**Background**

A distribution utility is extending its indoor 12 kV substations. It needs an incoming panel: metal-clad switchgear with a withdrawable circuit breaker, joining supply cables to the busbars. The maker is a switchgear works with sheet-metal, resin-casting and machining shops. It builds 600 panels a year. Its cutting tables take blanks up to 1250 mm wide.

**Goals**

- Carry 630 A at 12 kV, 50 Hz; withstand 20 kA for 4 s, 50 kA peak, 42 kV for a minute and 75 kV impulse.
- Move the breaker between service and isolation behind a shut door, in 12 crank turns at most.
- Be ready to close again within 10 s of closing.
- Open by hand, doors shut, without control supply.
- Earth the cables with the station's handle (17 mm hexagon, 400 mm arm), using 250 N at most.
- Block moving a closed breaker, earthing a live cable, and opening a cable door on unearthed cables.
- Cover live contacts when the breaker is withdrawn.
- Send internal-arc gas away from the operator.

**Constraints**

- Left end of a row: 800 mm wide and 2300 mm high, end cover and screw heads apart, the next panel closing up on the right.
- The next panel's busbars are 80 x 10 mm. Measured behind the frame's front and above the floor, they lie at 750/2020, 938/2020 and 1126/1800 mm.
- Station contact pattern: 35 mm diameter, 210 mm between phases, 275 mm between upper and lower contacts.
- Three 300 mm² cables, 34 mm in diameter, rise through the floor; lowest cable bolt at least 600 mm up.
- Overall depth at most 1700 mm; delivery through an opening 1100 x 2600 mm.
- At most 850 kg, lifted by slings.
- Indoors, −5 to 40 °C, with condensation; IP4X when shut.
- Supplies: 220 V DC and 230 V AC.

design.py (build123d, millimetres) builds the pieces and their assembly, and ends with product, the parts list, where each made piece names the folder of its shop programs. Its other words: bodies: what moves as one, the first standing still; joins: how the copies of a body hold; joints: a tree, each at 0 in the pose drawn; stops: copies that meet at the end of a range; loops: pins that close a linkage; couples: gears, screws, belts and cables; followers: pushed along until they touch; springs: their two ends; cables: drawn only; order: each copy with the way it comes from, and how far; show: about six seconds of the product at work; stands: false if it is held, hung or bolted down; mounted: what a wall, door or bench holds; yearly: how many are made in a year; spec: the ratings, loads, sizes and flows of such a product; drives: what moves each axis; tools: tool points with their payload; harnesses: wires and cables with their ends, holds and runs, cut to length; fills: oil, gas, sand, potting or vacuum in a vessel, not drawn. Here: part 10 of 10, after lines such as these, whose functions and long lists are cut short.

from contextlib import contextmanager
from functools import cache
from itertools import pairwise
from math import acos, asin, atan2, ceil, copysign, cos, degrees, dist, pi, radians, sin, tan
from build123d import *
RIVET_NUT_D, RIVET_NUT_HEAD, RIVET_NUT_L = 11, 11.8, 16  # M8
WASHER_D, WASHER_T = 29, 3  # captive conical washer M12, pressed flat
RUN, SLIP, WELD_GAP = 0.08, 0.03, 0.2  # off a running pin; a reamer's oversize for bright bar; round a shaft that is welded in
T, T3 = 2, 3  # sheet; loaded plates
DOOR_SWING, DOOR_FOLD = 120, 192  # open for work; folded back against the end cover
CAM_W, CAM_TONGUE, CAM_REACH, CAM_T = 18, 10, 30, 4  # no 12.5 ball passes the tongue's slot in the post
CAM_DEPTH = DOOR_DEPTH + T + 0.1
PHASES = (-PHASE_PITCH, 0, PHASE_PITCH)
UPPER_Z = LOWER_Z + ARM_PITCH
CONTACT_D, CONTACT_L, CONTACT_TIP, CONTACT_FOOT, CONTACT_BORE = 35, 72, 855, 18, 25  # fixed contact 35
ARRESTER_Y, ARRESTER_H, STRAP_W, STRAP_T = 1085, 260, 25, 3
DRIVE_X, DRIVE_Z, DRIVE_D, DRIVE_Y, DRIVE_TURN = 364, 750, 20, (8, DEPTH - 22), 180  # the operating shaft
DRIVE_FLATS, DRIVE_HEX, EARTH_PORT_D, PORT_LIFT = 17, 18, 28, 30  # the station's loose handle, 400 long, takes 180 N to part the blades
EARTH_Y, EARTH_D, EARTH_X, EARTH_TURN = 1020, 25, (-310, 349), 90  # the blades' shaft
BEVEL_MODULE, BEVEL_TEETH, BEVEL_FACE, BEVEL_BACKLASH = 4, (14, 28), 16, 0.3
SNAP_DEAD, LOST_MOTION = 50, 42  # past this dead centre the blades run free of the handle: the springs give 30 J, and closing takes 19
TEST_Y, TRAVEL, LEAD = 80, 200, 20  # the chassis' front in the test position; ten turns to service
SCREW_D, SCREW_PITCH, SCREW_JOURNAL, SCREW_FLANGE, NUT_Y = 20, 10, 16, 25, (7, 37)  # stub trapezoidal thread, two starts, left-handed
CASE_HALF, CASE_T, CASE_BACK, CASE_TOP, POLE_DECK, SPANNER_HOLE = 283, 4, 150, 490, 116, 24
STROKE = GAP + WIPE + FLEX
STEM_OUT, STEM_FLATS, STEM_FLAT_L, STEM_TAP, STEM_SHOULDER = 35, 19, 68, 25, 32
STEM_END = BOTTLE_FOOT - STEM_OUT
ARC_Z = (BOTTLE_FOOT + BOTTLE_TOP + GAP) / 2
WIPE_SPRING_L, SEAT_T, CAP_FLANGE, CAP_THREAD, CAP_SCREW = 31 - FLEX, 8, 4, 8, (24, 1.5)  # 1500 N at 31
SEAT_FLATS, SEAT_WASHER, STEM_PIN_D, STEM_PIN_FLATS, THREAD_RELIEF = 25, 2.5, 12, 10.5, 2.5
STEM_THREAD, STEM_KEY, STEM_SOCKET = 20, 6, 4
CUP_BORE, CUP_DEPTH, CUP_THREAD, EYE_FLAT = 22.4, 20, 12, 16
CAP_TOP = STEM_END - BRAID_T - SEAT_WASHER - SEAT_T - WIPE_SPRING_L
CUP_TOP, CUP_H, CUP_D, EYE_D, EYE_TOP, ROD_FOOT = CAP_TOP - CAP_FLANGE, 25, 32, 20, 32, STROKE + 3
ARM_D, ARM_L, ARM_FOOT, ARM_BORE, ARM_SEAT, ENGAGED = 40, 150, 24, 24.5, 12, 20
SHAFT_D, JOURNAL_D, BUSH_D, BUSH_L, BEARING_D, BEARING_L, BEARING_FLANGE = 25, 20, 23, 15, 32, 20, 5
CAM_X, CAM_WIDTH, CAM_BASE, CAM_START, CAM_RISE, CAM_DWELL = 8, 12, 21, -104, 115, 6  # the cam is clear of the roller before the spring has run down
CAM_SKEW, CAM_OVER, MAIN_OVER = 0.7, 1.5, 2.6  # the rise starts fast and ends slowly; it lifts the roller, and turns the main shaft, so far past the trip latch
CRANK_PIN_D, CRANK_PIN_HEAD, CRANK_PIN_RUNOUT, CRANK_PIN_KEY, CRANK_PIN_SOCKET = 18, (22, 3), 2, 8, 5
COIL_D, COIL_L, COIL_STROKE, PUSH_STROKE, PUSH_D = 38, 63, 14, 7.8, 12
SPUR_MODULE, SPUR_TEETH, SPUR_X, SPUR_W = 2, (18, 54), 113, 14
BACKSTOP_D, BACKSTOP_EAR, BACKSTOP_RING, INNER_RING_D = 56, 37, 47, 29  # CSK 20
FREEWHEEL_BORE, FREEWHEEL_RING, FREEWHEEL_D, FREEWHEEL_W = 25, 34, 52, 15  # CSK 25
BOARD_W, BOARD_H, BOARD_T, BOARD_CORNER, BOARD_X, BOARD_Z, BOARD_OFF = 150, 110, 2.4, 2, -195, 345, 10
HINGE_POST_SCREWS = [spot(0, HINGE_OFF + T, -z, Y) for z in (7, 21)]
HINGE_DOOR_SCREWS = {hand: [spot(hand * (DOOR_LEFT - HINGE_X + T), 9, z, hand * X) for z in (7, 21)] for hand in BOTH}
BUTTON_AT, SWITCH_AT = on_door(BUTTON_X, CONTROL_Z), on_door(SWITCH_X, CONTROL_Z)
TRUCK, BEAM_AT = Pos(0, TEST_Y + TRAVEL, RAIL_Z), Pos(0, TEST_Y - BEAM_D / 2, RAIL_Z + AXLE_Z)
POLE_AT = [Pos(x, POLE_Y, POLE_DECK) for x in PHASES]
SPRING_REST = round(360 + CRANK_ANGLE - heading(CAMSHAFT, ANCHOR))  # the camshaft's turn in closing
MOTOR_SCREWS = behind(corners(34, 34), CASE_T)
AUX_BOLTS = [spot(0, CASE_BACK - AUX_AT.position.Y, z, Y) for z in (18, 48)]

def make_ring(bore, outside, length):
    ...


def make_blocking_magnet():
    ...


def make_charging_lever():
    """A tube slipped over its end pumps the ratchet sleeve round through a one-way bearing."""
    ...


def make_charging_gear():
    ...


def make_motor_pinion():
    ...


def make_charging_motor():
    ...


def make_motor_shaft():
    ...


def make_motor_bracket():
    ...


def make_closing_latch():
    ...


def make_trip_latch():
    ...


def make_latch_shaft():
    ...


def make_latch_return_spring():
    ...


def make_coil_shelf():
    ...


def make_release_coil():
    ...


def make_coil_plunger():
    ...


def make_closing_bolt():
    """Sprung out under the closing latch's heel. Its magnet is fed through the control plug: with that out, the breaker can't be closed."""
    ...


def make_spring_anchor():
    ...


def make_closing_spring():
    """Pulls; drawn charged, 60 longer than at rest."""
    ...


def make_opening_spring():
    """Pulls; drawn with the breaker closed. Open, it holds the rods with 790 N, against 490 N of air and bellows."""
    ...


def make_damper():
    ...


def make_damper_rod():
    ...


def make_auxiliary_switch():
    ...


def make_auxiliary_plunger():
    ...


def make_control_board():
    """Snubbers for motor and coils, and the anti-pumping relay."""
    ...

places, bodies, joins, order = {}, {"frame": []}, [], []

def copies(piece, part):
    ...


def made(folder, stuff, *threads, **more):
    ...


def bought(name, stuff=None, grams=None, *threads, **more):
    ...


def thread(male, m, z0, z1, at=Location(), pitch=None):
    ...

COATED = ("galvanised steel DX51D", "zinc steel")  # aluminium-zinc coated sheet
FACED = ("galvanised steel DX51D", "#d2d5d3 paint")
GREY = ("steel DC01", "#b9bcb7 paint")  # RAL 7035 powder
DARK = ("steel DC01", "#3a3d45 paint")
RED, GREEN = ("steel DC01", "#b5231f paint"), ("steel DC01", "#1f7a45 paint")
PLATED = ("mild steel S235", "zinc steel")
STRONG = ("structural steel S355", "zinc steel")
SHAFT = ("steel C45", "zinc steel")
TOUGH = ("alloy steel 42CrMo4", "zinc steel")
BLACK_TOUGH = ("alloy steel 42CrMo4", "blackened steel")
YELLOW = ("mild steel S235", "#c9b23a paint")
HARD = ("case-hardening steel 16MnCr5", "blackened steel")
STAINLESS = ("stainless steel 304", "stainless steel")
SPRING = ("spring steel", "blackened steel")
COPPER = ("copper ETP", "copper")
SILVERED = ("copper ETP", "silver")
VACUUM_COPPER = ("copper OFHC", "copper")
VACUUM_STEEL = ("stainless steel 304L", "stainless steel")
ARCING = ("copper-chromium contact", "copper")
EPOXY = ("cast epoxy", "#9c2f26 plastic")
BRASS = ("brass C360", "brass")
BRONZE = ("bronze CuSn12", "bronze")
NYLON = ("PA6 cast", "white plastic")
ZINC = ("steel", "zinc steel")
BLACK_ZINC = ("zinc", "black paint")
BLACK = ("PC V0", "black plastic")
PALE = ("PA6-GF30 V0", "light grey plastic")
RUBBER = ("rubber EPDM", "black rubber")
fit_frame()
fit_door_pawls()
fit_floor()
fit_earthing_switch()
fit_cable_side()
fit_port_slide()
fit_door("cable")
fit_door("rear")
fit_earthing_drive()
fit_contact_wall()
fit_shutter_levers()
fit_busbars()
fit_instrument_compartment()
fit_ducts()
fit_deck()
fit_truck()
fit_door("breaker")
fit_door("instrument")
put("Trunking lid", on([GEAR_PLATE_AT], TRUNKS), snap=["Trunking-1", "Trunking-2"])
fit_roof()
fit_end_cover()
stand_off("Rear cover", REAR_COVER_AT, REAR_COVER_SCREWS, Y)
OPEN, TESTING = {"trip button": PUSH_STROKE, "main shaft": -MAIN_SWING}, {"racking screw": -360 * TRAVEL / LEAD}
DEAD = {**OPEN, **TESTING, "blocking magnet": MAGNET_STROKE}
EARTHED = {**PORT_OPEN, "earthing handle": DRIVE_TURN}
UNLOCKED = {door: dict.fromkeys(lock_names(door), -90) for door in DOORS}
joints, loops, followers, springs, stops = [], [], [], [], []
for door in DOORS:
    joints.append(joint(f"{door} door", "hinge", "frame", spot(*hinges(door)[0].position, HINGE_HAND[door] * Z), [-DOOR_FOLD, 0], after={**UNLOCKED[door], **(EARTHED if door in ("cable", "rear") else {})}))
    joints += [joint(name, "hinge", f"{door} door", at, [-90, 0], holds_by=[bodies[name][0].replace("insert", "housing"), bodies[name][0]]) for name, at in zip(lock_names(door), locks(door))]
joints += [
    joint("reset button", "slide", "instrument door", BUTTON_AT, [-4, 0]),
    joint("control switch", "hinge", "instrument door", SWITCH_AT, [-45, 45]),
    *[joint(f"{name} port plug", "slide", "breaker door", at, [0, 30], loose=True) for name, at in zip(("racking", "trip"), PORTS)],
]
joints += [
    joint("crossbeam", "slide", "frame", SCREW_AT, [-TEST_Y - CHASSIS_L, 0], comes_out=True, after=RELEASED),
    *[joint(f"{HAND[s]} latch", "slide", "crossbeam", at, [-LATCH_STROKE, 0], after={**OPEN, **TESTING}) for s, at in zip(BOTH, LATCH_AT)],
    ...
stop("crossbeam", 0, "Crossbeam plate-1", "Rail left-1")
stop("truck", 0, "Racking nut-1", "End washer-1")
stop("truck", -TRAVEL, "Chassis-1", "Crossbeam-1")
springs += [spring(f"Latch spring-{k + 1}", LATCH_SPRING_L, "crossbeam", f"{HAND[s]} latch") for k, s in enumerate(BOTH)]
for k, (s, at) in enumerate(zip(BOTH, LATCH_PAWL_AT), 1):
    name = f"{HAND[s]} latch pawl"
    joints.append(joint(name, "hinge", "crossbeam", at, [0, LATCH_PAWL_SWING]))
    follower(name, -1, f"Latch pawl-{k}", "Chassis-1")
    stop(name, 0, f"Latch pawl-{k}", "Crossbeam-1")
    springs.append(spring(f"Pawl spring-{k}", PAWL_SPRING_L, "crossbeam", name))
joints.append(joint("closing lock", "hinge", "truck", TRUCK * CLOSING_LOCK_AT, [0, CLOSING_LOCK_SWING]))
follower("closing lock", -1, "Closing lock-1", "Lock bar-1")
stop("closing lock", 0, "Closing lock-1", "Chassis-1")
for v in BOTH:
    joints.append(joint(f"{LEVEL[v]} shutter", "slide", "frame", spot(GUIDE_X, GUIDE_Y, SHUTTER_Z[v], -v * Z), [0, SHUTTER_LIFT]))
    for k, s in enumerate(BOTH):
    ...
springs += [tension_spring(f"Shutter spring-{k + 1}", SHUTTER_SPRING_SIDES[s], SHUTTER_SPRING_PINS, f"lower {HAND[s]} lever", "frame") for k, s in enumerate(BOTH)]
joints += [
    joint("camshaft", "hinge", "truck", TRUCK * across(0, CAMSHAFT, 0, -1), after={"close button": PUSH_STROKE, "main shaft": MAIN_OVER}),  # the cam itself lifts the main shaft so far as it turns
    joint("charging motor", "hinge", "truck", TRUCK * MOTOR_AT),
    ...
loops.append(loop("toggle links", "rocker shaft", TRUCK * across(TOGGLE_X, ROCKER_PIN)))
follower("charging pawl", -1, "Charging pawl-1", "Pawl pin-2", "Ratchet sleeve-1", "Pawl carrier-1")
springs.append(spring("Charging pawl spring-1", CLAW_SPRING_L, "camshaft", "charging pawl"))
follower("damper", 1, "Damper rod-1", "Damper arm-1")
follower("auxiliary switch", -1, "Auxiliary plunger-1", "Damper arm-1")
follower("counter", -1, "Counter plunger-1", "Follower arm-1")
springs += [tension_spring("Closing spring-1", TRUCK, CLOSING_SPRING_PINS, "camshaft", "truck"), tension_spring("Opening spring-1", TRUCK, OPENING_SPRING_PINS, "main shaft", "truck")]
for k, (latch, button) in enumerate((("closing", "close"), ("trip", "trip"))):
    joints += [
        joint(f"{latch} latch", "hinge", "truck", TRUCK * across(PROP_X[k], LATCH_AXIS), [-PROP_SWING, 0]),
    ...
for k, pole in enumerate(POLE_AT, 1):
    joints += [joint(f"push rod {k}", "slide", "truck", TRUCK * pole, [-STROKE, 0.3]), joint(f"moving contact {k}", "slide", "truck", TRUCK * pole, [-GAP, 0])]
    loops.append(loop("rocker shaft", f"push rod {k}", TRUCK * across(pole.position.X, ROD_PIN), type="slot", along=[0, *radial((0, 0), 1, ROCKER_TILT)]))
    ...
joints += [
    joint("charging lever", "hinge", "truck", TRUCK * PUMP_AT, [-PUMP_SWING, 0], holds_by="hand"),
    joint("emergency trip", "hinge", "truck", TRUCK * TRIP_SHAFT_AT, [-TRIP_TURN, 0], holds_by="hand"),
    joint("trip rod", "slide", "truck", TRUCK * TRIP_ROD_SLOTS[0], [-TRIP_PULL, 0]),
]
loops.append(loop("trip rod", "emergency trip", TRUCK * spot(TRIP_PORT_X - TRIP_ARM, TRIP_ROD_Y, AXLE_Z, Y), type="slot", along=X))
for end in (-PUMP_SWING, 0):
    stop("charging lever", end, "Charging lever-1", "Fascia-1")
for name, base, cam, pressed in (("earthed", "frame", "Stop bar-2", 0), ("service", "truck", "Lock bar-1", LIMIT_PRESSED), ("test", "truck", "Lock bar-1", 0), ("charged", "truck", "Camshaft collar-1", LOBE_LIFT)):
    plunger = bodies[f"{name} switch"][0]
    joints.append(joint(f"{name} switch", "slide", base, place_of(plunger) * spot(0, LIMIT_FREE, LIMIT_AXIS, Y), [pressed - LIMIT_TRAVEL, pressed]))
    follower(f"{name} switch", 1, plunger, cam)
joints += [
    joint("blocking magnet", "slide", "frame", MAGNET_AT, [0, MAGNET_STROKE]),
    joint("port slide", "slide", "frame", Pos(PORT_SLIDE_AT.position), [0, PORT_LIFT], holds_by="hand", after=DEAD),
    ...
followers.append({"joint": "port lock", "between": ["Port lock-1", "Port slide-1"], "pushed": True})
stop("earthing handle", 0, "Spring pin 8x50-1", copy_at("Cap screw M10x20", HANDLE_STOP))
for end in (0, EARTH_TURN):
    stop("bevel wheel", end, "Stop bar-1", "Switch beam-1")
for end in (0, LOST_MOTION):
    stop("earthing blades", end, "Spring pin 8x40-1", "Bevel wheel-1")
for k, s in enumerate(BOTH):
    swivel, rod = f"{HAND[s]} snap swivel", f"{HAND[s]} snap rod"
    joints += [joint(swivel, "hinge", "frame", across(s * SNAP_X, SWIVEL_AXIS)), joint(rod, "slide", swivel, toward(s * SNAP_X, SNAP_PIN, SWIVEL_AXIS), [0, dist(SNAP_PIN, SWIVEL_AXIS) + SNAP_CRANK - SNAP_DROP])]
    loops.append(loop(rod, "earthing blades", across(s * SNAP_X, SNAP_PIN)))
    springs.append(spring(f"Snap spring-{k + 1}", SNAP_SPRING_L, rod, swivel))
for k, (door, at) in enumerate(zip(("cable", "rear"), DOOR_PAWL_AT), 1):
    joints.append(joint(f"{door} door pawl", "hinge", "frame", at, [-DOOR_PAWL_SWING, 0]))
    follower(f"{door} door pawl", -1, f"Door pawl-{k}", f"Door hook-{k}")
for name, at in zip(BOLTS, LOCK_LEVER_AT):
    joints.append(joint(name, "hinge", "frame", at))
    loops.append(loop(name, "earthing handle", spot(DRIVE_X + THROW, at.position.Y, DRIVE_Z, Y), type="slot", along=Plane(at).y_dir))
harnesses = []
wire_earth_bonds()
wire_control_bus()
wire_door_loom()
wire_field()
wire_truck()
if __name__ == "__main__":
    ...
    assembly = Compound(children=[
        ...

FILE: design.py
        *copies("Freewheel", make_ring(FREEWHEEL_BORE, FREEWHEEL_D, FREEWHEEL_W)),  # Freewheel
        *copies("Charging gear", make_charging_gear()),  # Charging gear
        *copies("One-way bearing", make_ring(INNER_RING_D + SLIP, BACKSTOP_RING, SPUR_W)),  # One-way bearing
        *copies("One-way inner ring", make_ring(JOURNAL_D, INNER_RING_D, SPUR_W)),  # One-way inner ring
        *copies("Lever bearing", make_ring(FREEWHEEL_RING + SLIP, FREEWHEEL_D, FREEWHEEL_W)),  # Lever bearing
        *copies("Lever inner ring", make_ring(FREEWHEEL_BORE, FREEWHEEL_RING, FREEWHEEL_W)),  # Lever inner ring
        *copies("Charging lever", make_charging_lever()),  # Charging lever
        *copies("Motor pinion", make_motor_pinion()),  # Motor pinion
        *copies("Charging motor", make_charging_motor()),  # Charging motor
        *copies("Motor shaft", make_motor_shaft()),  # Motor shaft
        *copies("Motor bracket", make_motor_bracket()),  # Motor bracket
        *copies("Closing latch", make_closing_latch()),  # Closing latch
        *copies("Trip latch", make_trip_latch()),  # Trip latch
        *copies("Latch shaft", make_latch_shaft()),  # Latch shaft
        *copies("Latch return spring", make_latch_return_spring()),  # Latch return spring
        *copies("Coil shelf", make_coil_shelf()),  # Coil shelf
        *copies("Release coil", make_release_coil()),  # Release coil
        *copies("Coil plunger", make_coil_plunger()),  # Coil plunger
        *copies("Closing magnet", make_blocking_magnet()),  # Closing magnet
        *copies("Closing bolt", make_closing_bolt()),  # Closing bolt
        *copies("Spring anchor", make_spring_anchor()),  # Spring anchor
        *copies("Closing spring", make_closing_spring()),  # Closing spring
        *copies("Opening spring", make_opening_spring()),  # Opening spring
        *copies("Damper", make_damper()),  # Damper
        *copies("Damper rod", make_damper_rod()),  # Damper rod
        *copies("Auxiliary switch", make_auxiliary_switch()),  # Auxiliary switch
        *copies("Auxiliary plunger", make_auxiliary_plunger()),  # Auxiliary plunger
        *copies("Board standoff", make_ring(3, 4.2, BOARD_OFF)),  # Board standoff
        *copies("Control board", make_control_board()),  # Control board
    ])

product = {
    "name": "12 kV metal-clad switchgear panel",
    "yearly": 600,
    "pieces": {
        "Flush rivet 4.8x10": bought("steel blind rivet 4.8 x 10, countersunk", ZINC, 2, set=True),
        "Flush rivet 4.8x12": bought("steel blind rivet 4.8 x 12, countersunk", ZINC, 2.2, set=True),
        "Flush rivet 6.4x13": bought("structural steel blind rivet 6.4 x 13, countersunk, 11 kN in shear", ZINC, 4.8, set=True),
        "Flush rivet 6.4x14": bought("structural steel blind rivet 6.4 x 14, countersunk, 11 kN in shear", ZINC, 5, set=True),
        "Dome rivet 4.8x8": bought("steel blind rivet 4.8 x 8, dome", ZINC, 2, set=True),
        "Dome rivet 4.8x10": bought("steel blind rivet 4.8 x 10, dome", ZINC, 2.3, set=True),
        "Plate rivet": bought("RIVET 3x3"),
        "Cover knob": bought("RIVET 4x2"),
        "Rivet nut": bought("blind rivet nut M8, flush head, steel", ZINC, 5.3, thread(False, 8, 0, -RIVET_NUT_L)),
        "Bolt M6x16": bought("hex flange bolt M6 x 16, class 8.8, DIN 6921", ZINC, 7, thread(True, 6, 0, -16)),
        "Bolt M8x16": bought("hex flange bolt M8 x 16, class 8.8, DIN 6921", ZINC, 16, thread(True, 8, 0, -16)),
        "Bolt M8x20": bought("hex flange bolt M8 x 20, class 8.8, DIN 6921", ZINC, 17, thread(True, 8, 0, -20)),
        "Bolt M8x25": bought("hex flange bolt M8 x 25, class 8.8, DIN 6921", ZINC, 19, thread(True, 8, 0, -25)),
        "Bolt M8x55": bought("hex flange bolt M8 x 55, class 8.8, DIN 6921", ZINC, 30, thread(True, 8, -33, -55)),
        "Bolt M8x60": bought("hex flange bolt M8 x 60, class 8.8, DIN 6921", ZINC, 32, thread(True, 8, -38, -60)),
        "Flange nut M5": bought("serrated flange nut M5, DIN 6923", ZINC, 2, thread(False, 5, 0, 5)),
        "Flange nut M6": bought("serrated flange nut M6, DIN 6923", ZINC, 3.5, thread(False, 6, 0, 6)),
        "Flange nut M8": bought("serrated flange nut M8, DIN 6923", ZINC, 8, thread(False, 8, 0, 8)),
        "Lock nut M8": bought("all-metal locking flange nut M8, DIN 6927", ZINC, 8, thread(False, 8, 0, 8)),
        "Hex bolt M12x25": bought("ISO4017 M12x25"),
        "Bar bolt M12x25": bought("hex bolt M12 x 25, class 8.8, with captive conical washer, DIN 6900-5", ZINC, 49, thread(True, 12, 0, WASHER_T - 25)),
        "Bar bolt M12x30": bought("hex bolt M12 x 30, class 8.8, with captive conical washer, DIN 6900-5", ZINC, 53, thread(True, 12, 0, WASHER_T - 30)),
        "Bar bolt M12x40": bought("hex bolt M12 x 40, class 8.8, with captive conical washer, DIN 6900-5", ZINC, 60, thread(True, 12, 0, WASHER_T - 40)),
        "Bar nut": bought("hex nut M12 with captive conical washer", ZINC, 27, thread(False, 12, 0, WASHER_T + 10.8)),
        "Thin nut M12": bought("ISO4035 M12"),
        "Weld nut M12": bought("hexagon weld nut M12, DIN 929", ("mild steel S235", "steel"), 14, thread(False, 12, 0, 10)),
        "Cap screw M8x20": bought("hexagon socket cap screw M8 x 20, class 8.8, with captive conical washer 17", ZINC, 16, thread(True, 8, 0, -18)),
        "Cap screw M10x20": bought("ISO4762 M10x20"),
        "Cap screw M10x40": bought("ISO4762 M10x40"),
        "Cap screw M12x45": bought("hexagon socket cap screw M12 x 45, class 8.8, with captive conical washer 24", ZINC, 62, thread(True, 12, -6, -42)),
        "Button screw M6x12": bought("ISO7380 M6x12"),
        "Button screw M6x35": bought("ISO7380 M6x35"),
        "Pan screw M3x8": bought("ISO7045 M3x8"),
        "Pan screw M4x35": bought("ISO7045 M4x35"),
        "Pan screw M5x10": bought("ISO7045 M5x10"),
        "Pan screw M5x16": bought("ISO7045 M5x16"),
        "Set screw M5x5": bought("ISO4026 M5x5"),
        "Shoulder screw 10x16": bought("shoulder screw 10 x 16 M8, ISO 7379", HARD, 24, thread(True, 8, 0, -13)),
        "Shoulder screw 10x12": bought("shoulder screw 10 x 12 M8, ISO 7379", HARD, 22, thread(True, 8, 0, -13)),
        "Shoulder screw 10x20": bought("shoulder screw 10 x 20 M8, ISO 7379", HARD, 27, thread(True, 8, 0, -13)),
        "Shoulder screw 10x40": bought("shoulder screw 10 x 40 M8, ISO 7379", HARD, 39, thread(True, 8, 0, -13)),
        "Shoulder screw 12x20": bought("shoulder screw 12 x 20 M10, ISO 7379", HARD, 42, thread(True, 10, 0, -16)),
        "Pivot screw 2": bought("slotted shoulder screw M6 x 2, DIN 923", ZINC, 6, thread(True, 6, 0, -9)),
        "Pivot screw 5": bought("slotted shoulder screw M6 x 5, DIN 923", ZINC, 7, thread(True, 6, 0, -9)),
        "Pivot screw 8": bought("slotted shoulder screw M6 x 8, DIN 923", ZINC, 8, thread(True, 6, 0, -9)),
        "Pivot screw 10": bought("slotted shoulder screw M6 x 10, DIN 923", ZINC, 9, thread(True, 6, 0, -9)),
        "Spring pin 5x18": bought("slotted spring pin 5 x 18, ISO 8752", SPRING, 1.7),
        "Spring pin 5x24": bought("slotted spring pin 5 x 24, ISO 8752", SPRING, 2.3),
        "Spring pin 5x30": bought("slotted spring pin 5 x 30, ISO 8752", SPRING, 2.9),
        "Spring pin 5x40": bought("slotted spring pin 5 x 40, ISO 8752", SPRING, 3.9),
        "Spring pin 8x40": bought("slotted spring pin 8 x 40, ISO 8752", SPRING, 9.3),
        "Spring pin 8x50": bought("slotted spring pin 8 x 50, ISO 8752", SPRING, 11.6),
        "E-clip": bought("DIN6799 8"),
        "Circlip 14": bought("external circlip 14 x 1, DIN 471", SPRING, 0.6, flexible=True),
        "Clinch stud": bought("STUD M5x20"),
        "Insert M10": bought("cast-in brass insert M10, blind", BRASS, 32, thread(False, 10, 0, -19)),
        "Insert M12": bought("cast-in brass insert M12, blind", BRASS, 105, thread(False, 12, 0, -27)),
        "Link pin": made("link_pin", SHAFT),
        "Grommet 20x2": bought("open grommet for a 20 hole in 2 sheet", RUBBER, 2),
        "Grommet 25x2": bought("open grommet for a 25 hole in 2 sheet", RUBBER, 2.5),
        "Grommet 20x3": bought("open grommet for a 20 hole in 3 sheet", RUBBER, 2),

        "Grommet 20x4": bought("open grommet for a 20 hole in 4 sheet", RUBBER, 2),
        "Grommet 32x3": bought("open grommet for a 32 hole in 3 sheet", RUBBER, 3.5),
        "Conduit fitting": bought("snap-in fitting for corrugated conduit of 16 bore, 20 hole", ("PA6", "black plastic"), 9),
        "Limit switch": bought("limit switch 31 wide, roller plunger, 1 NC 2 NO, 240 V 3 A, screw terminals", ("PA6-GF30 V0", "red plastic"), 90),
        "Limit plunger": bought("limit switch 31 wide, roller plunger, 1 NC 2 NO, 240 V 3 A, screw terminals", STAINLESS, 10),
        "Front side left": made("front_side_left", COATED),
        "Front side right": made("front_side_right", FACED),
        "Rear side left": made("rear_side_left", COATED),
        "Rear side right": made("rear_side_right", FACED),
        "Front post left": made("front_post_left", FACED),
        "Front post right": made("front_post_right", FACED),
        "Rear post left": made("rear_post_left", FACED),
        "Rear post right": made("rear_post_right", FACED),
        "Lower splice": made("lower_splice", COATED),
        "Upper splice": made("upper_splice", COATED),
        "Floor": made("floor", COATED),
        "Sill": made("sill", DARK),
        "Deck rail": made("deck_rail", COATED),
        "Deck": made("deck", FACED),
        "Screw keeper": made("screw_keeper", COATED),
        "Strip screw": bought("captive panel screw M8 x 20, head 24", ("steel", "dark grey paint"), 30, thread(True, 8, -4, -20)),
        "Bearer left": made("bearer_left", COATED),
        "Bearer right": made("bearer_right", COATED),
        "Rail left": made("rail_left", COATED),
        "Rail right": made("rail_right", COATED),
        "Instrument floor": made("instrument_floor", FACED),
        "Instrument back": made("instrument_back", COATED),
        "Busbar front wall": made("busbar_front_wall", COATED),
        "Busbar rear wall": made("busbar_rear_wall", COATED),
        "Busbar cover": made("busbar_cover", COATED),
        "Busbar ledge": made("busbar_ledge", COATED),
        "Busbar floor": made("busbar_floor", COATED),
        "Roof": made("roof", COATED),
        "Small flap": made("small_flap", COATED),
        "Large flap": made("large_flap", COATED),
        "Lifting lug": made("lifting_lug", STRONG),
        "Lifting beam": made("lifting_beam", STRONG),
        "Duct cover": made("duct_cover", COATED),
        "Lower duct cover left": made("lower_duct_cover_left", COATED),
        "Lower duct cover right": made("lower_duct_cover_right", COATED),
        "Header": made("header", DARK),
        "Header lid": made("header_lid", ("steel DC01", "#62666b paint")),
        "Lid pillar": bought("hexagon standoff M6 x 86, male and female, steel", ZINC, 58, thread(True, 6, 0, -12), thread(False, 6, 86, 72)),
        "End cover front": made("end_cover_front", GREY),
        "End cover rear": made("end_cover_rear", GREY),
        "Cover rib": made("cover_rib", GREY),
        "Rear cover": made("rear_cover", GREY),
        "Spacer": bought("spacer sleeve 8.4 x 14 x 18, steel", ZINC, 14),
        "Instrument door": made("instrument_door", GREY),
        "Breaker door": made("breaker_door", GREY),
        "Cable door": made("cable_door", GREY),
        "Rear door": made("rear_door", GREY),
        "Door stiffener": made("door_stiffener", GREY),
        "Loom bar": made("loom_bar", ("mild steel S235", GREY[1])),
        "Window frame": made("window_frame", ("mild steel S235", DARK[1])),
        "Window pane": made("window_pane", ("soda-lime glass", "clear")),
        "Window gasket": made("window_gasket", RUBBER),
        "Window retainer": made("window_retainer", COATED),
        "Name plate": made("name_plate", ("acrylic", "#45474d plastic")),
        "Notice plate": made("notice_plate", ("aluminium 5052-H32", "#c4922f paint")),
        "Mimic plate": made("mimic_plate", ("aluminium 5052-H32", "#cfccc6 paint")),
        "Port ring": made("port_ring", ("mild steel S235", "#74787a paint")),
        "Port plug": bought("rubber blanking plug for a 30 hole", RUBBER, 6),
        "Hinge foot": bought("cabinet barrel hinge 14 x 56", BLACK_ZINC, 55, *[thread(False, 5, -T, -12, at) for at in HINGE_POST_SCREWS]),
        "Hinge leaf": bought("cabinet barrel hinge 14 x 56", BLACK_ZINC, 40, *[thread(False, 5, -T, -12, at) for at in HINGE_DOOR_SCREWS[1]]),
        "Rear hinge foot": bought("cabinet barrel hinge 14 x 56, right-hand", BLACK_ZINC, 55, *[thread(False, 5, -T, -12, at) for at in HINGE_POST_SCREWS]),
        "Rear hinge leaf": bought("cabinet barrel hinge 14 x 56, right-hand", BLACK_ZINC, 40, *[thread(False, 5, -T, -12, at) for at in HINGE_DOOR_SCREWS[-1]]),
        "Lock housing": bought("quarter-turn lock 22, double bit, with detents", BLACK_ZINC, 35, thread(True, 22, 0, -18, pitch=1.5)),
        "Lock insert": bought("quarter-turn lock 22, double bit, with detents", BLACK_ZINC, 24, thread(False, 6, -CAM_DEPTH - CAM_T, 10 - CAM_DEPTH)),
        "Lock cam": made("lock_cam", STRONG),
        "Panel nut": bought("panel nut M22 x 1.5", ZINC, 9, thread(False, 22, 0, 5, pitch=1.5)),
        "Protection relay": bought("feeder protection relay 220 V DC 15 W, 5 A inputs", ("PC V0 with boards", "#646873 plastic"), 2700),
        "Relay screen": bought("feeder protection relay 220 V DC 15 W, 5 A inputs", ("PC", "#9fb0c0 plastic"), 10),
        "State display": bought("switchgear state display 220 V DC 8 W", ("PC V0 with boards", "#4a4a4c plastic"), 800),
        "State display face": bought("switchgear state display 220 V DC 8 W", ("PC", "#d0cfca plastic"), 40),
        "Voltage indicator": bought("capacitive voltage indicator 12 kV with interlock contact, 220 V DC 2 W, 96 x 48", BLACK, 180),
        "Indicator key": bought("capacitive voltage indicator 12 kV with interlock contact, 220 V DC 2 W, 96 x 48", ("PC", "white plastic"), 1),
        "Ammeter": bought("panel ammeter 80 x 80, 600/5 A", ("PC V0", "#4b4f56 plastic"), 190),
        "Ammeter dial": bought("panel ammeter 80 x 80, 600/5 A", ("PC", "#d5dae0 plastic"), 6),
        "Yellow lamp": bought("signal lamp 22 mm, LED, 220 V DC 2 W, yellow", ("PC", "#d9981e plastic"), 18, thread(True, 22, 0, -27, pitch=1.5)),
        "Green lamp": bought("signal lamp 22 mm, LED, 220 V DC 2 W, green", ("PC", "#1f5a40 plastic"), 18, thread(True, 22, 0, -27, pitch=1.5)),
        "Red lamp": bought("signal lamp 22 mm, LED, 220 V DC 2 W, red", ("PC", "#a81f2a plastic"), 18, thread(True, 22, 0, -27, pitch=1.5)),
        "Reset button": bought("push button 22 mm, momentary, 1 NO, 220 V 1 A", BLACK, 25, thread(True, 22, 0, -20, pitch=1.5)),
        "Reset button cap": bought("push button 22 mm, momentary, 1 NO, 220 V 1 A", ("PC", "dark grey plastic"), 3),
        "Control switch": bought("cam switch trip-0-close, spring return, 220 V 10 A, 22 mm hole", ("PA6", "#9a9c9a plastic"), 70, thread(True, 22, 0, -16, pitch=1.5)),
        "Control switch knob": bought("cam switch trip-0-close, spring return, 220 V 10 A, 22 mm hole", ("PA6", "dark grey plastic"), 9),
        "Trip link": bought("panel isolating link 220 V 10 A", ("PC V0", "#bdbbae plastic"), 25),
        "Gear plate": made("gear_plate", COATED),
        "DIN rail": bought("DIN rail 35 x 7.5 x 540, slotted", ZINC, 175),
        "Trunking": bought("slotted wiring duct 40 x 80 x 540", ("PVC", "grey plastic"), 230),
        "Trunking lid": bought("lid for a wiring duct 40 x 540", ("PVC", "grey plastic"), 60),
        "Miniature breaker": bought("circuit breaker 2-pole C6 250 V DC, 230 V AC", PALE, 200),
        "Thermostat": bought("rail thermostat 230 V 10 A", PALE, 90),
        "Terminal block": bought("10-way feed-through block for DIN rail 35, 4 mm2 32 A", PALE, 87),
        "Earth block": bought("7-way bridged protective-earth terminal block, clamped to DIN rail 35, 6 mm2", (PALE[0], "#8fae2c plastic"), 150),
        "End stop": bought("screw clamp end stop for DIN rail 35", PALE, 10),
        "Control socket": bought("heavy-duty connector, 46 pins, 250 V 10 A, with locking latches", ("aluminium", "dark grey paint"), 250),
        "Control plug": bought("heavy-duty connector, 46 pins, 250 V 10 A, with locking latches", BLACK, 350),
        "Contact wall": made("contact_wall", STAINLESS),
        "Contact box": made("contact_box", EPOXY),
        "Fixed contact": made("fixed_contact", SILVERED),
        "Branch bar L1": made("branch_bar_l1", COPPER),
        "Branch bar L2": made("branch_bar_l2", COPPER),
        "Branch bar L3": made("branch_bar_l3", COPPER),
        "Busbar L1": made("busbar_l1", COPPER),
        "Busbar L2": made("busbar_l2", COPPER),
        "Busbar L3": made("busbar_l3", COPPER),
        "Busbar hood": made("busbar_hood", GREY),
        "Wall bushing": made("wall_bushing", EPOXY),
        "Bushing plate": made("bushing_plate", STAINLESS),
        "Post insulator": made("post_insulator", EPOXY),
        "Insulator backing": made("insulator_backing", PLATED),
        "Sensing insulator": made("sensing_insulator", EPOXY),
        "Capacitor rod": bought("ceramic capacitor rod 12 kV 20 pF for embedding, with lead and terminal", ("ceramic", "white"), 110),
        "Transom": made("transom", FACED),
        "Transformer beam": made("transformer_beam", COATED),
        "Transformer terminal": made("transformer_terminal", SILVERED),
        "Transformer rod": made("transformer_rod", COPPER),
        "Transformer core": made("transformer_core", ("grain-oriented electrical steel", "steel")),
        "Transformer winding": made("transformer_winding", ("copper winding", "copper")),
        "Secondary block": bought("cast-in terminal block with lead sleeve, 4 x M5, 10 A", BLACK, 70),
        "Transformer body": made("transformer_body", EPOXY),
        "Lower bar": made("lower_bar", COPPER),
        "Cable bar": made("cable_bar", COPPER),
        "Arrester": bought("zinc oxide surge arrester 17 kV 5 kA, on a foot", ("zinc oxide in a polymer housing", "#8a3a30 plastic"), 1600, thread(False, 8, ARRESTER_H, ARRESTER_H - 20)),
        "Arrester strap": made("arrester_strap", COPPER),
        "Cable end": bought("cable 12 kV 1 x 300 mm2 with indoor termination and lug", ("XLPE on copper", "black plastic"), 2300),
        "Cable lug": bought("cable 12 kV 1 x 300 mm2 with indoor termination and lug", ("copper", "tin"), 450),
        "Cleat beam": made("cleat_beam", COATED),
        "Cable cleat": made("cable_cleat", ("aluminium 5052-H32", "aluminium")),
        "Gland plate": made("gland_plate", ("aluminium 5052-H32", "aluminium")),
        "Cable grommet": bought("cone grommet for a 50 hole", RUBBER, 45),
        "Earth bar": made("earth_bar", COPPER),
        "Earth bar spacer": bought("spacer sleeve 8.4 x 20 x 30, brass", BRASS, 66),
        "Heater": bought("finned cabinet heater 230 V 50 W, self-limiting, with thermal fuse", ("aluminium", "aluminium"), 330),
        "Lower shutter": made("lower_shutter", STAINLESS),
        "Upper shutter": made("upper_shutter", STAINLESS),
        "Shutter backing": made("shutter_backing", ("G10 laminate", "#b9b05a plastic")),
        "Shutter guide": made("shutter_guide", NYLON),
        "Guide rod": made("guide_rod", STAINLESS),
        "Rod holder": made("rod_holder", PLATED),
        "Pivot bracket": made("pivot_bracket", COATED),
        "Shutter lever": made("shutter_lever", PLATED),
        "Lever hub": made("lever_hub", PLATED),
        "Short roller": made("short_roller", NYLON),
        "Long roller": made("long_roller", NYLON),
        "Shutter leg": made("shutter_leg", STAINLESS),
        "Spring hanger": made("spring_hanger", COATED),
        "Shutter spring": made("shutter_spring", SPRING),
        "Switch beam": made("switch_beam", COATED),
        "Switch bracket": made("switch_bracket", PLATED),
        "Gear bracket": made("gear_bracket", PLATED),
        "Blade shaft": made("blade_shaft", STRONG),
        "Blade hub": made("blade_hub", PLATED),
        "Earthing blade": made("earthing_blade", SILVERED),
        "Star strap": made("star_strap", SILVERED),
        "Earthed flag": made("earthing_flag", RED),
        "Unearthed flag": made("earthing_flag", GREEN),
        "Blade spacer": bought("spacer sleeve 8.4 x 14 x 29, steel", ZINC, 22),
        "Blade spring": bought("disc spring stack, 8 x DIN 2093 A 16 x 8.2 x 0.9 in series, 10 long free, 1010 N", SPRING, 8),
        "Earthing contact": made("earthing_contact", SILVERED),
        "Stop bar": made("stop_bar", PLATED),
        "Snap crank": made("snap_crank", PLATED),
        "Snap rod": made("snap_rod", PLATED),
        "Snap swivel": made("snap_swivel", SHAFT),
        "Snap spring": made("snap_spring", SPRING),
        "Bevel pinion": made("bevel_pinion", TOUGH),
        "Bevel wheel": made("bevel_wheel", TOUGH),
        "Operating shaft": made("operating_shaft", SHAFT),
        "Shaft sleeve": made("shaft_sleeve", ("filament-wound GRP", "#b9b05a plastic")),
        "Eccentric": made("eccentric", SHAFT),
        "Front shaft bracket": made("front_shaft_bracket", COATED),
        "Middle shaft bracket": made("middle_shaft_bracket", COATED),
        "Rear shaft bracket": made("rear_shaft_bracket", COATED),
        "Door lock lever": made("door_lock_lever", STRONG),
        "Truck lock lever": made("truck_lock_lever", STRONG),
        "Port lock": made("port_lock", STRONG),
        "Door hook": made("door_hook", ("mild steel S235", GREY[1])),
        "Door pawl": made("door_pawl", PLATED),
        "Blocking magnet": bought("locking solenoid 25 x 36 with sprung bolt, 220 V DC 4 W, stroke 6, 5 N", ZINC, 95, thread(True, 12, 0, -T3 - 7)),
        "Magnet bolt": bought("locking solenoid 25 x 36 with sprung bolt, 220 V DC 4 W, stroke 6, 5 N", ("steel", "bright steel"), 27),
        "Port slide": made("port_slide", FACED),
        "Earth collector": made("earth_collector", COPPER),
        "Earth riser": made("earth_riser", COPPER),
        "Chassis": made("chassis", YELLOW),
        "Wheel": made("wheel", NYLON),
        "Skid": made("skid", PLATED),
        "Buffer": made("buffer", YELLOW),
        "Earth wiper": made("earth_wiper", ("beryllium copper", "tin"), flexible=True),
        "Crossbeam": made("crossbeam", YELLOW),
        "Crossbeam plate": made("crossbeam_plate", (STRONG[0], YELLOW[1])),
        "Latch block": made("latch_block", YELLOW),
        "Screw block": made("screw_block", YELLOW),
        "Latch bolt": made("latch_bolt", STAINLESS),
        "Latch handle": made("latch_handle", STAINLESS),
        "Latch spring": made("latch_spring", SPRING),
        "Latch pawl": made("latch_pawl", PLATED),
        "Pawl spring": made("pawl_spring", SPRING),
        "Racking screw": made("racking_screw", ("steel C45", "blackened steel")),
        "Screw collar": made("screw_collar", SHAFT),
        "Thrust washer": bought("thrust washer 16 x 28 x 1.5, PTFE lined", ("steel and bronze", "bronze"), 5),
        "End washer": bought("washer 8.4 x 28 x 3, ISO 7094", ZINC, 13),
        "Racking nut": made("racking_nut", BRONZE),
        "Lock bar": made("lock_bar", YELLOW),
        "Closing lock": made("closing_lock", PLATED),
        "Lock stirrup": made("lock_stirrup", PLATED),
        "Trip shaft": made("trip_shaft", STAINLESS),
        "Trip arm": made("trip_arm", STAINLESS),
        "Trip rod": made("trip_rod", PLATED),
        "Breaker housing": made("breaker_housing", (STRONG[0], GREY[1])),
        "Breaker side left": made("breaker_side_left", ("mild steel S235", GREY[1])),
        "Breaker side right": made("breaker_side_right", ("mild steel S235", GREY[1])),
        "Shield wing": made("shield_wing", GREY),
        "Shield": made("shield", GREY),
        "Plug lock": made("plug_lock", PLATED),
        "Fascia": made("fascia", GREY),
        "Operating panel": made("operating_panel", ("ABS V0", "black plastic")),
        "Rating plate": made("rating_plate", ("aluminium 5052-H32", "white paint")),
        "Flag window": made("flag_window", ("PC", "clear")),
        "Close button": made("close_button", ("acetal (POM)", "#1f7a45 plastic")),
        "Trip button": made("trip_button", ("acetal (POM)", "#b5231f plastic")),
        "Ramp": made("ramp", PLATED),
        "Ramp spacer": bought("spacer sleeve 8.4 x 18 x 12, steel", ZINC, 19),
        "Ceramic envelope": made("ceramic_envelope", ("ceramic Al2O3", "white")),
        "End cap": made("end_cap", ("nickel alloy Kovar", "nickel")),  # shrinks with the ceramic from the brazing heat
        "Vapour shield": made("vapour_shield", VACUUM_COPPER),
        "Bellows": made("bellows", ("stainless steel 316L", "stainless steel")),
        "Bellows cap": made("bellows_cap", VACUUM_STEEL),
        "Fixed stem": made("fixed_stem", VACUUM_COPPER),
        "Moving stem": made("moving_stem", VACUUM_COPPER, thread(False, 10, STEM_END, STEM_END + STEM_TAP)),
        "Fixed arc contact": made("fixed_arc_contact", ARCING),
        "Moving arc contact": made("moving_arc_contact", ARCING),
        "Stem guide": made("stem_guide", ("PA6", "white plastic")),
        "Upper terminal": made("upper_terminal", SILVERED),
        "Lower terminal": made("lower_terminal", SILVERED),
        "Pole shell": made("pole_shell", EPOXY),
        "Flexible link": bought("laminated copper link 40 x 6, looped, leaves 0.05, with welded ends, 630 A", COPPER, 210),
        "Spring seat": made("spring_seat", SHAFT, thread(False, 10, 0, SEAT_T)),
        "Conical washer M10": bought("conical spring washer 10.5 x 23 x 2.5, DIN 6796", SPRING, 6.5),
        "Contact spring": bought("die spring heavy duty, hole 25, rod 12.5, 38 long, 215 N/mm", ("spring steel", "red paint"), 60),
        "Stem pin": made("stem_pin", SHAFT, thread(True, 10, CAP_TOP + WIPE_SPRING_L + THREAD_RELIEF, STEM_END + STEM_THREAD)),
        "Rod cap": made("rod_cap", BRASS, thread(True, CAP_SCREW[0], CUP_TOP - 2, CUP_TOP - CAP_THREAD, pitch=CAP_SCREW[1])),
        "Rod cup": made("rod_cup", BRASS, thread(False, CAP_SCREW[0], CUP_TOP, CUP_TOP - CUP_THREAD, pitch=CAP_SCREW[1])),
        "Rod eye": made("rod_eye", SHAFT, thread(True, 10, STROKE + THREAD_RELIEF, EYE_TOP)),
        "Push rod": made("push_rod", EPOXY),
        "Contact arm": made("contact_arm", SILVERED),
        "Arm sleeve": made("arm_sleeve", EPOXY),
        "Tulip finger": made("tulip_finger", SILVERED),
        "Tulip cage": made("tulip_cage", BRASS),
        "Garter spring": bought("garter spring 62 x 6, non-magnetic", ("stainless spring steel 301", "stainless steel"), 14),
        "Breaker shaft": made("breaker_shaft", STRONG),
        "Rocker shaft": made("rocker_shaft", STRONG),
        "Bearing flange": made("bearing_flange", PLATED),
        "Backstop flange": made("backstop_flange", PLATED),
        "Bearing bush": bought("wrapped bush 20 x 23 x 15, PTFE lined", ("steel and bronze", "bronze"), 11),
        "Toggle crank": made("toggle_crank", PLATED),
        "Toggle link": made("toggle_link", SHAFT),
        "Follower arm": made("follower_arm", PLATED),
        "Spring arm": made("spring_arm", PLATED),
        "Damper arm": made("damper_arm", PLATED),
        "Rocker arm": made("rocker_arm", STRONG),
        "Pole arm": made("pole_arm", STRONG),
        "Lock finger": made("lock_finger", PLATED),
        "Position flag": made("position_flag", RED),
        "Open flag": made("position_flag", GREEN),
        "Charged flag": made("charged_flag", ("steel DC01", YELLOW[1])),
        "Counter": bought("mechanical stroke counter, 5 digits, snap-in 48 x 28, sprung plunger", BLACK, 45),
        "Counter plunger": bought("mechanical stroke counter, 5 digits, snap-in 48 x 28, sprung plunger", STAINLESS, 4),
        "Cam roller": made("cam_roller", HARD),
        "Needle bearing": bought("drawn cup needle bearing HK 1015, 10 x 14 x 15", ("bearing steel", "bright steel"), 6),
        "Roller pin": made("roller_pin", HARD),
        "Stop roller": made("stop_roller", HARD),
        "Cheek left": made("cheek_left", PLATED),
        "Cheek right": made("cheek_right", PLATED),
        "Camshaft": made("camshaft", BLACK_TOUGH),
        "Closing cam": made("closing_cam", HARD),
        "Crank": made("crank", SHAFT),
        "Crank pin": made("crank_pin", BLACK_TOUGH, thread(True, 10, -CRANK_PIN_RUNOUT, -CAM_WIDTH)),
        "Spring sheave": made("spring_sheave", BRONZE),
        "Camshaft collar": made("camshaft_collar", SHAFT),
        "Ratchet sleeve": made("ratchet_sleeve", HARD),
        "Pawl carrier": made("pawl_carrier", SHAFT),
        "Charging pawl": made("charging_pawl", HARD),
        "Pawl pin": made("pawl_pin", BLACK_TOUGH),
        "Charging pawl spring": made("charging_pawl_spring", SPRING),
        "Freewheel": bought("one-way clutch bearing 25 x 52 x 15, 85 N m", ("bearing steel", "bright steel"), 140),
        "Charging gear": made("charging_gear", ("steel C45", "blackened steel")),
        "One-way bearing": bought("one-way sprag bearing CSK 20, 20 x 47 x 14, 50 N m", ("bearing steel", "bright steel"), 75),
        "One-way inner ring": bought("one-way sprag bearing CSK 20, 20 x 47 x 14, 50 N m", ("bearing steel", "bright steel"), 35),
        "Lever bearing": bought("one-way sprag bearing CSK 25, 25 x 52 x 15, 85 N m", ("bearing steel", "bright steel"), 95),
        "Lever inner ring": bought("one-way sprag bearing CSK 25, 25 x 52 x 15, 85 N m", ("bearing steel", "bright steel"), 45),
        "Charging lever": made("charging_lever", PLATED),
        "Motor pinion": made("motor_pinion", HARD),
        "Charging motor": bought("planetary gear motor 60 mm, 220 V DC 70 W, 20 rpm, 15 N m", ("steel", "dark grey paint"), 1900, *[thread(False, 5, -CASE_T, -14, at) for at in MOTOR_SCREWS]),
        "Motor shaft": bought("planetary gear motor 60 mm, 220 V DC 70 W, 20 rpm, 15 N m", ("steel", "bright steel"), 35),
        "Motor bracket": made("motor_bracket", PLATED),
        "Closing latch": made("closing_latch", HARD),
        "Trip latch": made("trip_latch", HARD),
        "Latch shaft": made("latch_shaft", TOUGH),
        "Latch return spring": made("latch_return_spring", SPRING),
        "Coil shelf": made("coil_shelf", COATED),
        "Release coil": bought("push solenoid 38 x 63, 220 V DC 200 W short duty, stroke 15, 70 N", ZINC, 440, thread(True, 12, 0, -T3 - 7)),
        "Coil plunger": bought("push solenoid 38 x 63, 220 V DC 200 W short duty, stroke 15, 70 N", ("steel", "bright steel"), 65),
        "Closing magnet": bought("locking solenoid 25 x 36 with short sprung bolt, 220 V DC 4 W, continuous duty, stroke 6, 5 N", ZINC, 95, thread(True, 12, 0, -T3 - 7)),
        "Closing bolt": bought("locking solenoid 25 x 36 with short sprung bolt, 220 V DC 4 W, continuous duty, stroke 6, 5 N", ("steel", "bright steel"), 15),
        "Spring anchor": made("spring_anchor", SHAFT),
        "Closing spring": made("closing_spring", SPRING),
        "Opening spring": made("opening_spring", SPRING),
        "Damper": bought("hydraulic shock absorber 30, stroke 19, 50 J", ("steel", "blackened steel"), 380, thread(False, 8, 0, 16)),
        "Damper rod": bought("hydraulic shock absorber 30, stroke 19, 50 J", ("steel", "bright steel"), 30),
        "Auxiliary switch": bought("auxiliary switch, roller plunger, 4 NO 4 NC, 220 V 10 A", BLACK, 260, *[thread(False, 6, -CASE_T, -18, at) for at in AUX_BOLTS]),
        "Auxiliary plunger": bought("auxiliary switch, roller plunger, 4 NO 4 NC, 220 V 10 A", PALE, 4),
        "Board standoff": bought("STANDOFF M3x10"),
        "Control board": made("control_board", ("FR4", "green")),
    },
    "bodies": bodies,
    "joins": joins,
    "joints": joints,
    "stops": stops,
    "loops": loops,
    "couples": [
        {"follows": "truck", "drive": "racking screw", "ratio": LEAD / 360, "between": ["Racking nut-1", "Racking screw-1"], "left": True, "starts": LEAD // SCREW_PITCH},
        {"follows": "bevel wheel", "drive": "earthing handle", "ratio": BEVEL_TEETH[0] / BEVEL_TEETH[1], "between": ["Bevel wheel-1", "Bevel pinion-1"]},
        {"follows": "charging motor", "drive": "charging gear", "ratio": SPUR_TEETH[1] / SPUR_TEETH[0], "between": ["Motor pinion-1", "Charging gear-1"]},  # in charging by hand the freewheel leaves the gear standing
    ],
    "followers": followers,
    "springs": springs,
    # Supplies. Main circuit: 12 kV 630 A, from the three cables to the busbars.
    # Control: 220 V DC 6 A from the Control bus in the header, through miniature breakers 1 (R: relay and state display, by the Door loom),
    #   2 (C: control switch, trip links, reset button and lamps by the Door loom; the earthing switch's limit switch by the Field wiring;
    #   both release coils, the closing magnet, the auxiliary and position switches by control plug and Truck wiring) and 3 (M: the charging motor, the same way,
    #   through its limit switch and the control board).
    # Heating: 230 V AC 1 A from the same bus, through miniature breaker 4 and the thermostat, by the Field wiring to both heaters.
    # Measuring: 5 A from each transformer's two windings, one to the relay (I) and one to its ammeter (A); the sensing insulators' taps
    #   feed the voltage indicator (U), whose contact gives C to the earthing port's blocking magnet (DEAD, by the Field wiring).
    "cables": [],
    "harnesses": harnesses,
    "tools": [{"on": f"Moving arc contact-{k}", "at": (TRUCK * pole * Pos(0, 0, ARC_Z)).position, "payload_kg": 0} for k, pole in enumerate(POLE_AT, 1)],  # the moving contacts
    "drives": [
        {"joint": "charging gear", "by": ["Charging motor-1", "Motor shaft-1"], "rated": 42, "peak": 85, "speed": 40, "brake": False},  # its ratchet takes the camshaft along by the pawl
        *[{"joint": f"{name} coil", "by": [f"Release coil-{k}", f"Coil plunger-{k}"], "rated": 70, "peak": 70, "speed": 800, "brake": False} for k, name in ((1, "closing"), (2, "trip"))],
        {"joint": "blocking magnet", "by": ["Blocking magnet-1", "Magnet bolt-1"], "rated": 5, "peak": 5, "speed": 200, "brake": False},
        {"joint": "closing magnet", "by": ["Closing magnet-1", "Closing bolt-1"], "rated": 5, "peak": 5, "speed": 200, "brake": False},
    ],
    "fills": [{"in": f"Ceramic envelope-{k + 1}", "of": "vacuum", "litres": 0.35} for k in range(len(PHASES))],
    "order": order,
    "show": [
        {"move": {**UNLOCKED["instrument"], **UNLOCKED["breaker"], "control switch": 45}, "seconds": 0.3},
        {"move": {"instrument door": -100, "breaker door": -DOOR_SWING, "control switch": 0}, "seconds": 0.8},
        {"move": {"trip button": PUSH_STROKE}, "seconds": 0.15},
        {"move": OPEN, "seconds": 0.15},
        {"move": TESTING, "seconds": 1},
        {"move": DEAD, "seconds": 0.1},
        {"move": {"port slide": PORT_LIFT, **UNLOCKED["cable"]}, "seconds": 0.2},
        {"move": {"earthing handle": 2 * SNAP_DEAD, "earthing blades": 0}, "seconds": 0.3},
        {"move": {"earthing handle": 2 * SNAP_DEAD, "earthing blades": EARTH_TURN - SNAP_DEAD}, "seconds": 0.05},
        {"move": {**EARTHED, "earthing blades": 0}, "seconds": 0.2},
        {"move": {"cable door": -DOOR_SWING}, "seconds": 0.8},
        {"move": {"cable door": 0, "instrument door": 0}, "seconds": 0.7},
        {"move": {"earthing handle": DRIVE_TURN - 2 * LOST_MOTION, "earthing blades": LOST_MOTION}, "seconds": 0.15},
        {"move": {"earthing handle": 2 * (SNAP_DEAD - LOST_MOTION), "earthing blades": LOST_MOTION}, "seconds": 0.2},
        {"move": {"earthing handle": 0, "earthing blades": 0}, "seconds": 0.05},
        {"move": {"port slide": 0}, "seconds": 0.1},
        {"move": {"blocking magnet": 0, "racking screw": 0}, "seconds": 0.8},
        {"move": {"closing coil": -COIL_STROKE}, "seconds": 0.15},
        {"move": {"camshaft": 10}, "seconds": 0.05},
        {"move": {"camshaft": 75, "main shaft": MAIN_OVER}, "seconds": 0.15},
        {"move": {"camshaft": SPRING_REST, "trip button": 0, "closing coil": 0}, "seconds": 0.2},
        {"move": {"camshaft": SPRING_REST + 180, "charging gear": 180, "main shaft": 0}, "seconds": 0.6},
        {"move": {"camshaft": 360}, "seconds": 0.05},
        {"move": {"charging gear": 240}, "seconds": 0.2},
    ],
    "stands": False,
    "mounted": ["Floor-1"],
    "spec": {
        "volts": 12000, "amps": 630, "hz": 50, "ka": 20, "bil_kv": 75, "watts_lost": 250, "ip": "IP4X",
        "grams": 720000,
        "size": [935, 1531, 2303],  # over end cover, busbar hood, knobs and screw heads
        "swap": {"pull": [0, -1, 0], "grip": "Latch handle-1", "release": "left latch", "live": False, "tools": True},
        "mates": [
            ["Fixed contact-2", "fixed contact 35"],
            ["Tulip cage-4", "tulip 35", [0, CONTACT_TIP + ENGAGED, UPPER_Z], [0, 1, 0]],
            ["Busbar L2-1", "bar end 80"],  # its lap takes that end of the next panel's bar
            ["Cable bar-2", "bar end 60"],
            ["Earth bar-1", "bar end 40"],
            ["Cable lug-2", "lug M12"],
            ["DIN rail-1", "DIN rail"],
            ["Miniature breaker-1", "DIN foot"],
            ["Instrument door-1", "22 mm hole", BUTTON_AT.position, [0, -1, 0]],
        ],
        "hot": {"Heater-1": 80, "Heater-2": 80},
        "loads": [{"on": "Post insulator-2", "newtons": 1200, "way": [1, 0, 0]}],  # 50 kA peak on half a metre of bar
        "work": [
            {"drive": "racking screw", "by": "hand", "out": "truck", "travel": TRAVEL, "newtons": 900},
            {"drive": "earthing handle", "by": "arm", "out": "bevel wheel", "travel": EARTH_TURN},
        ],
    },
}
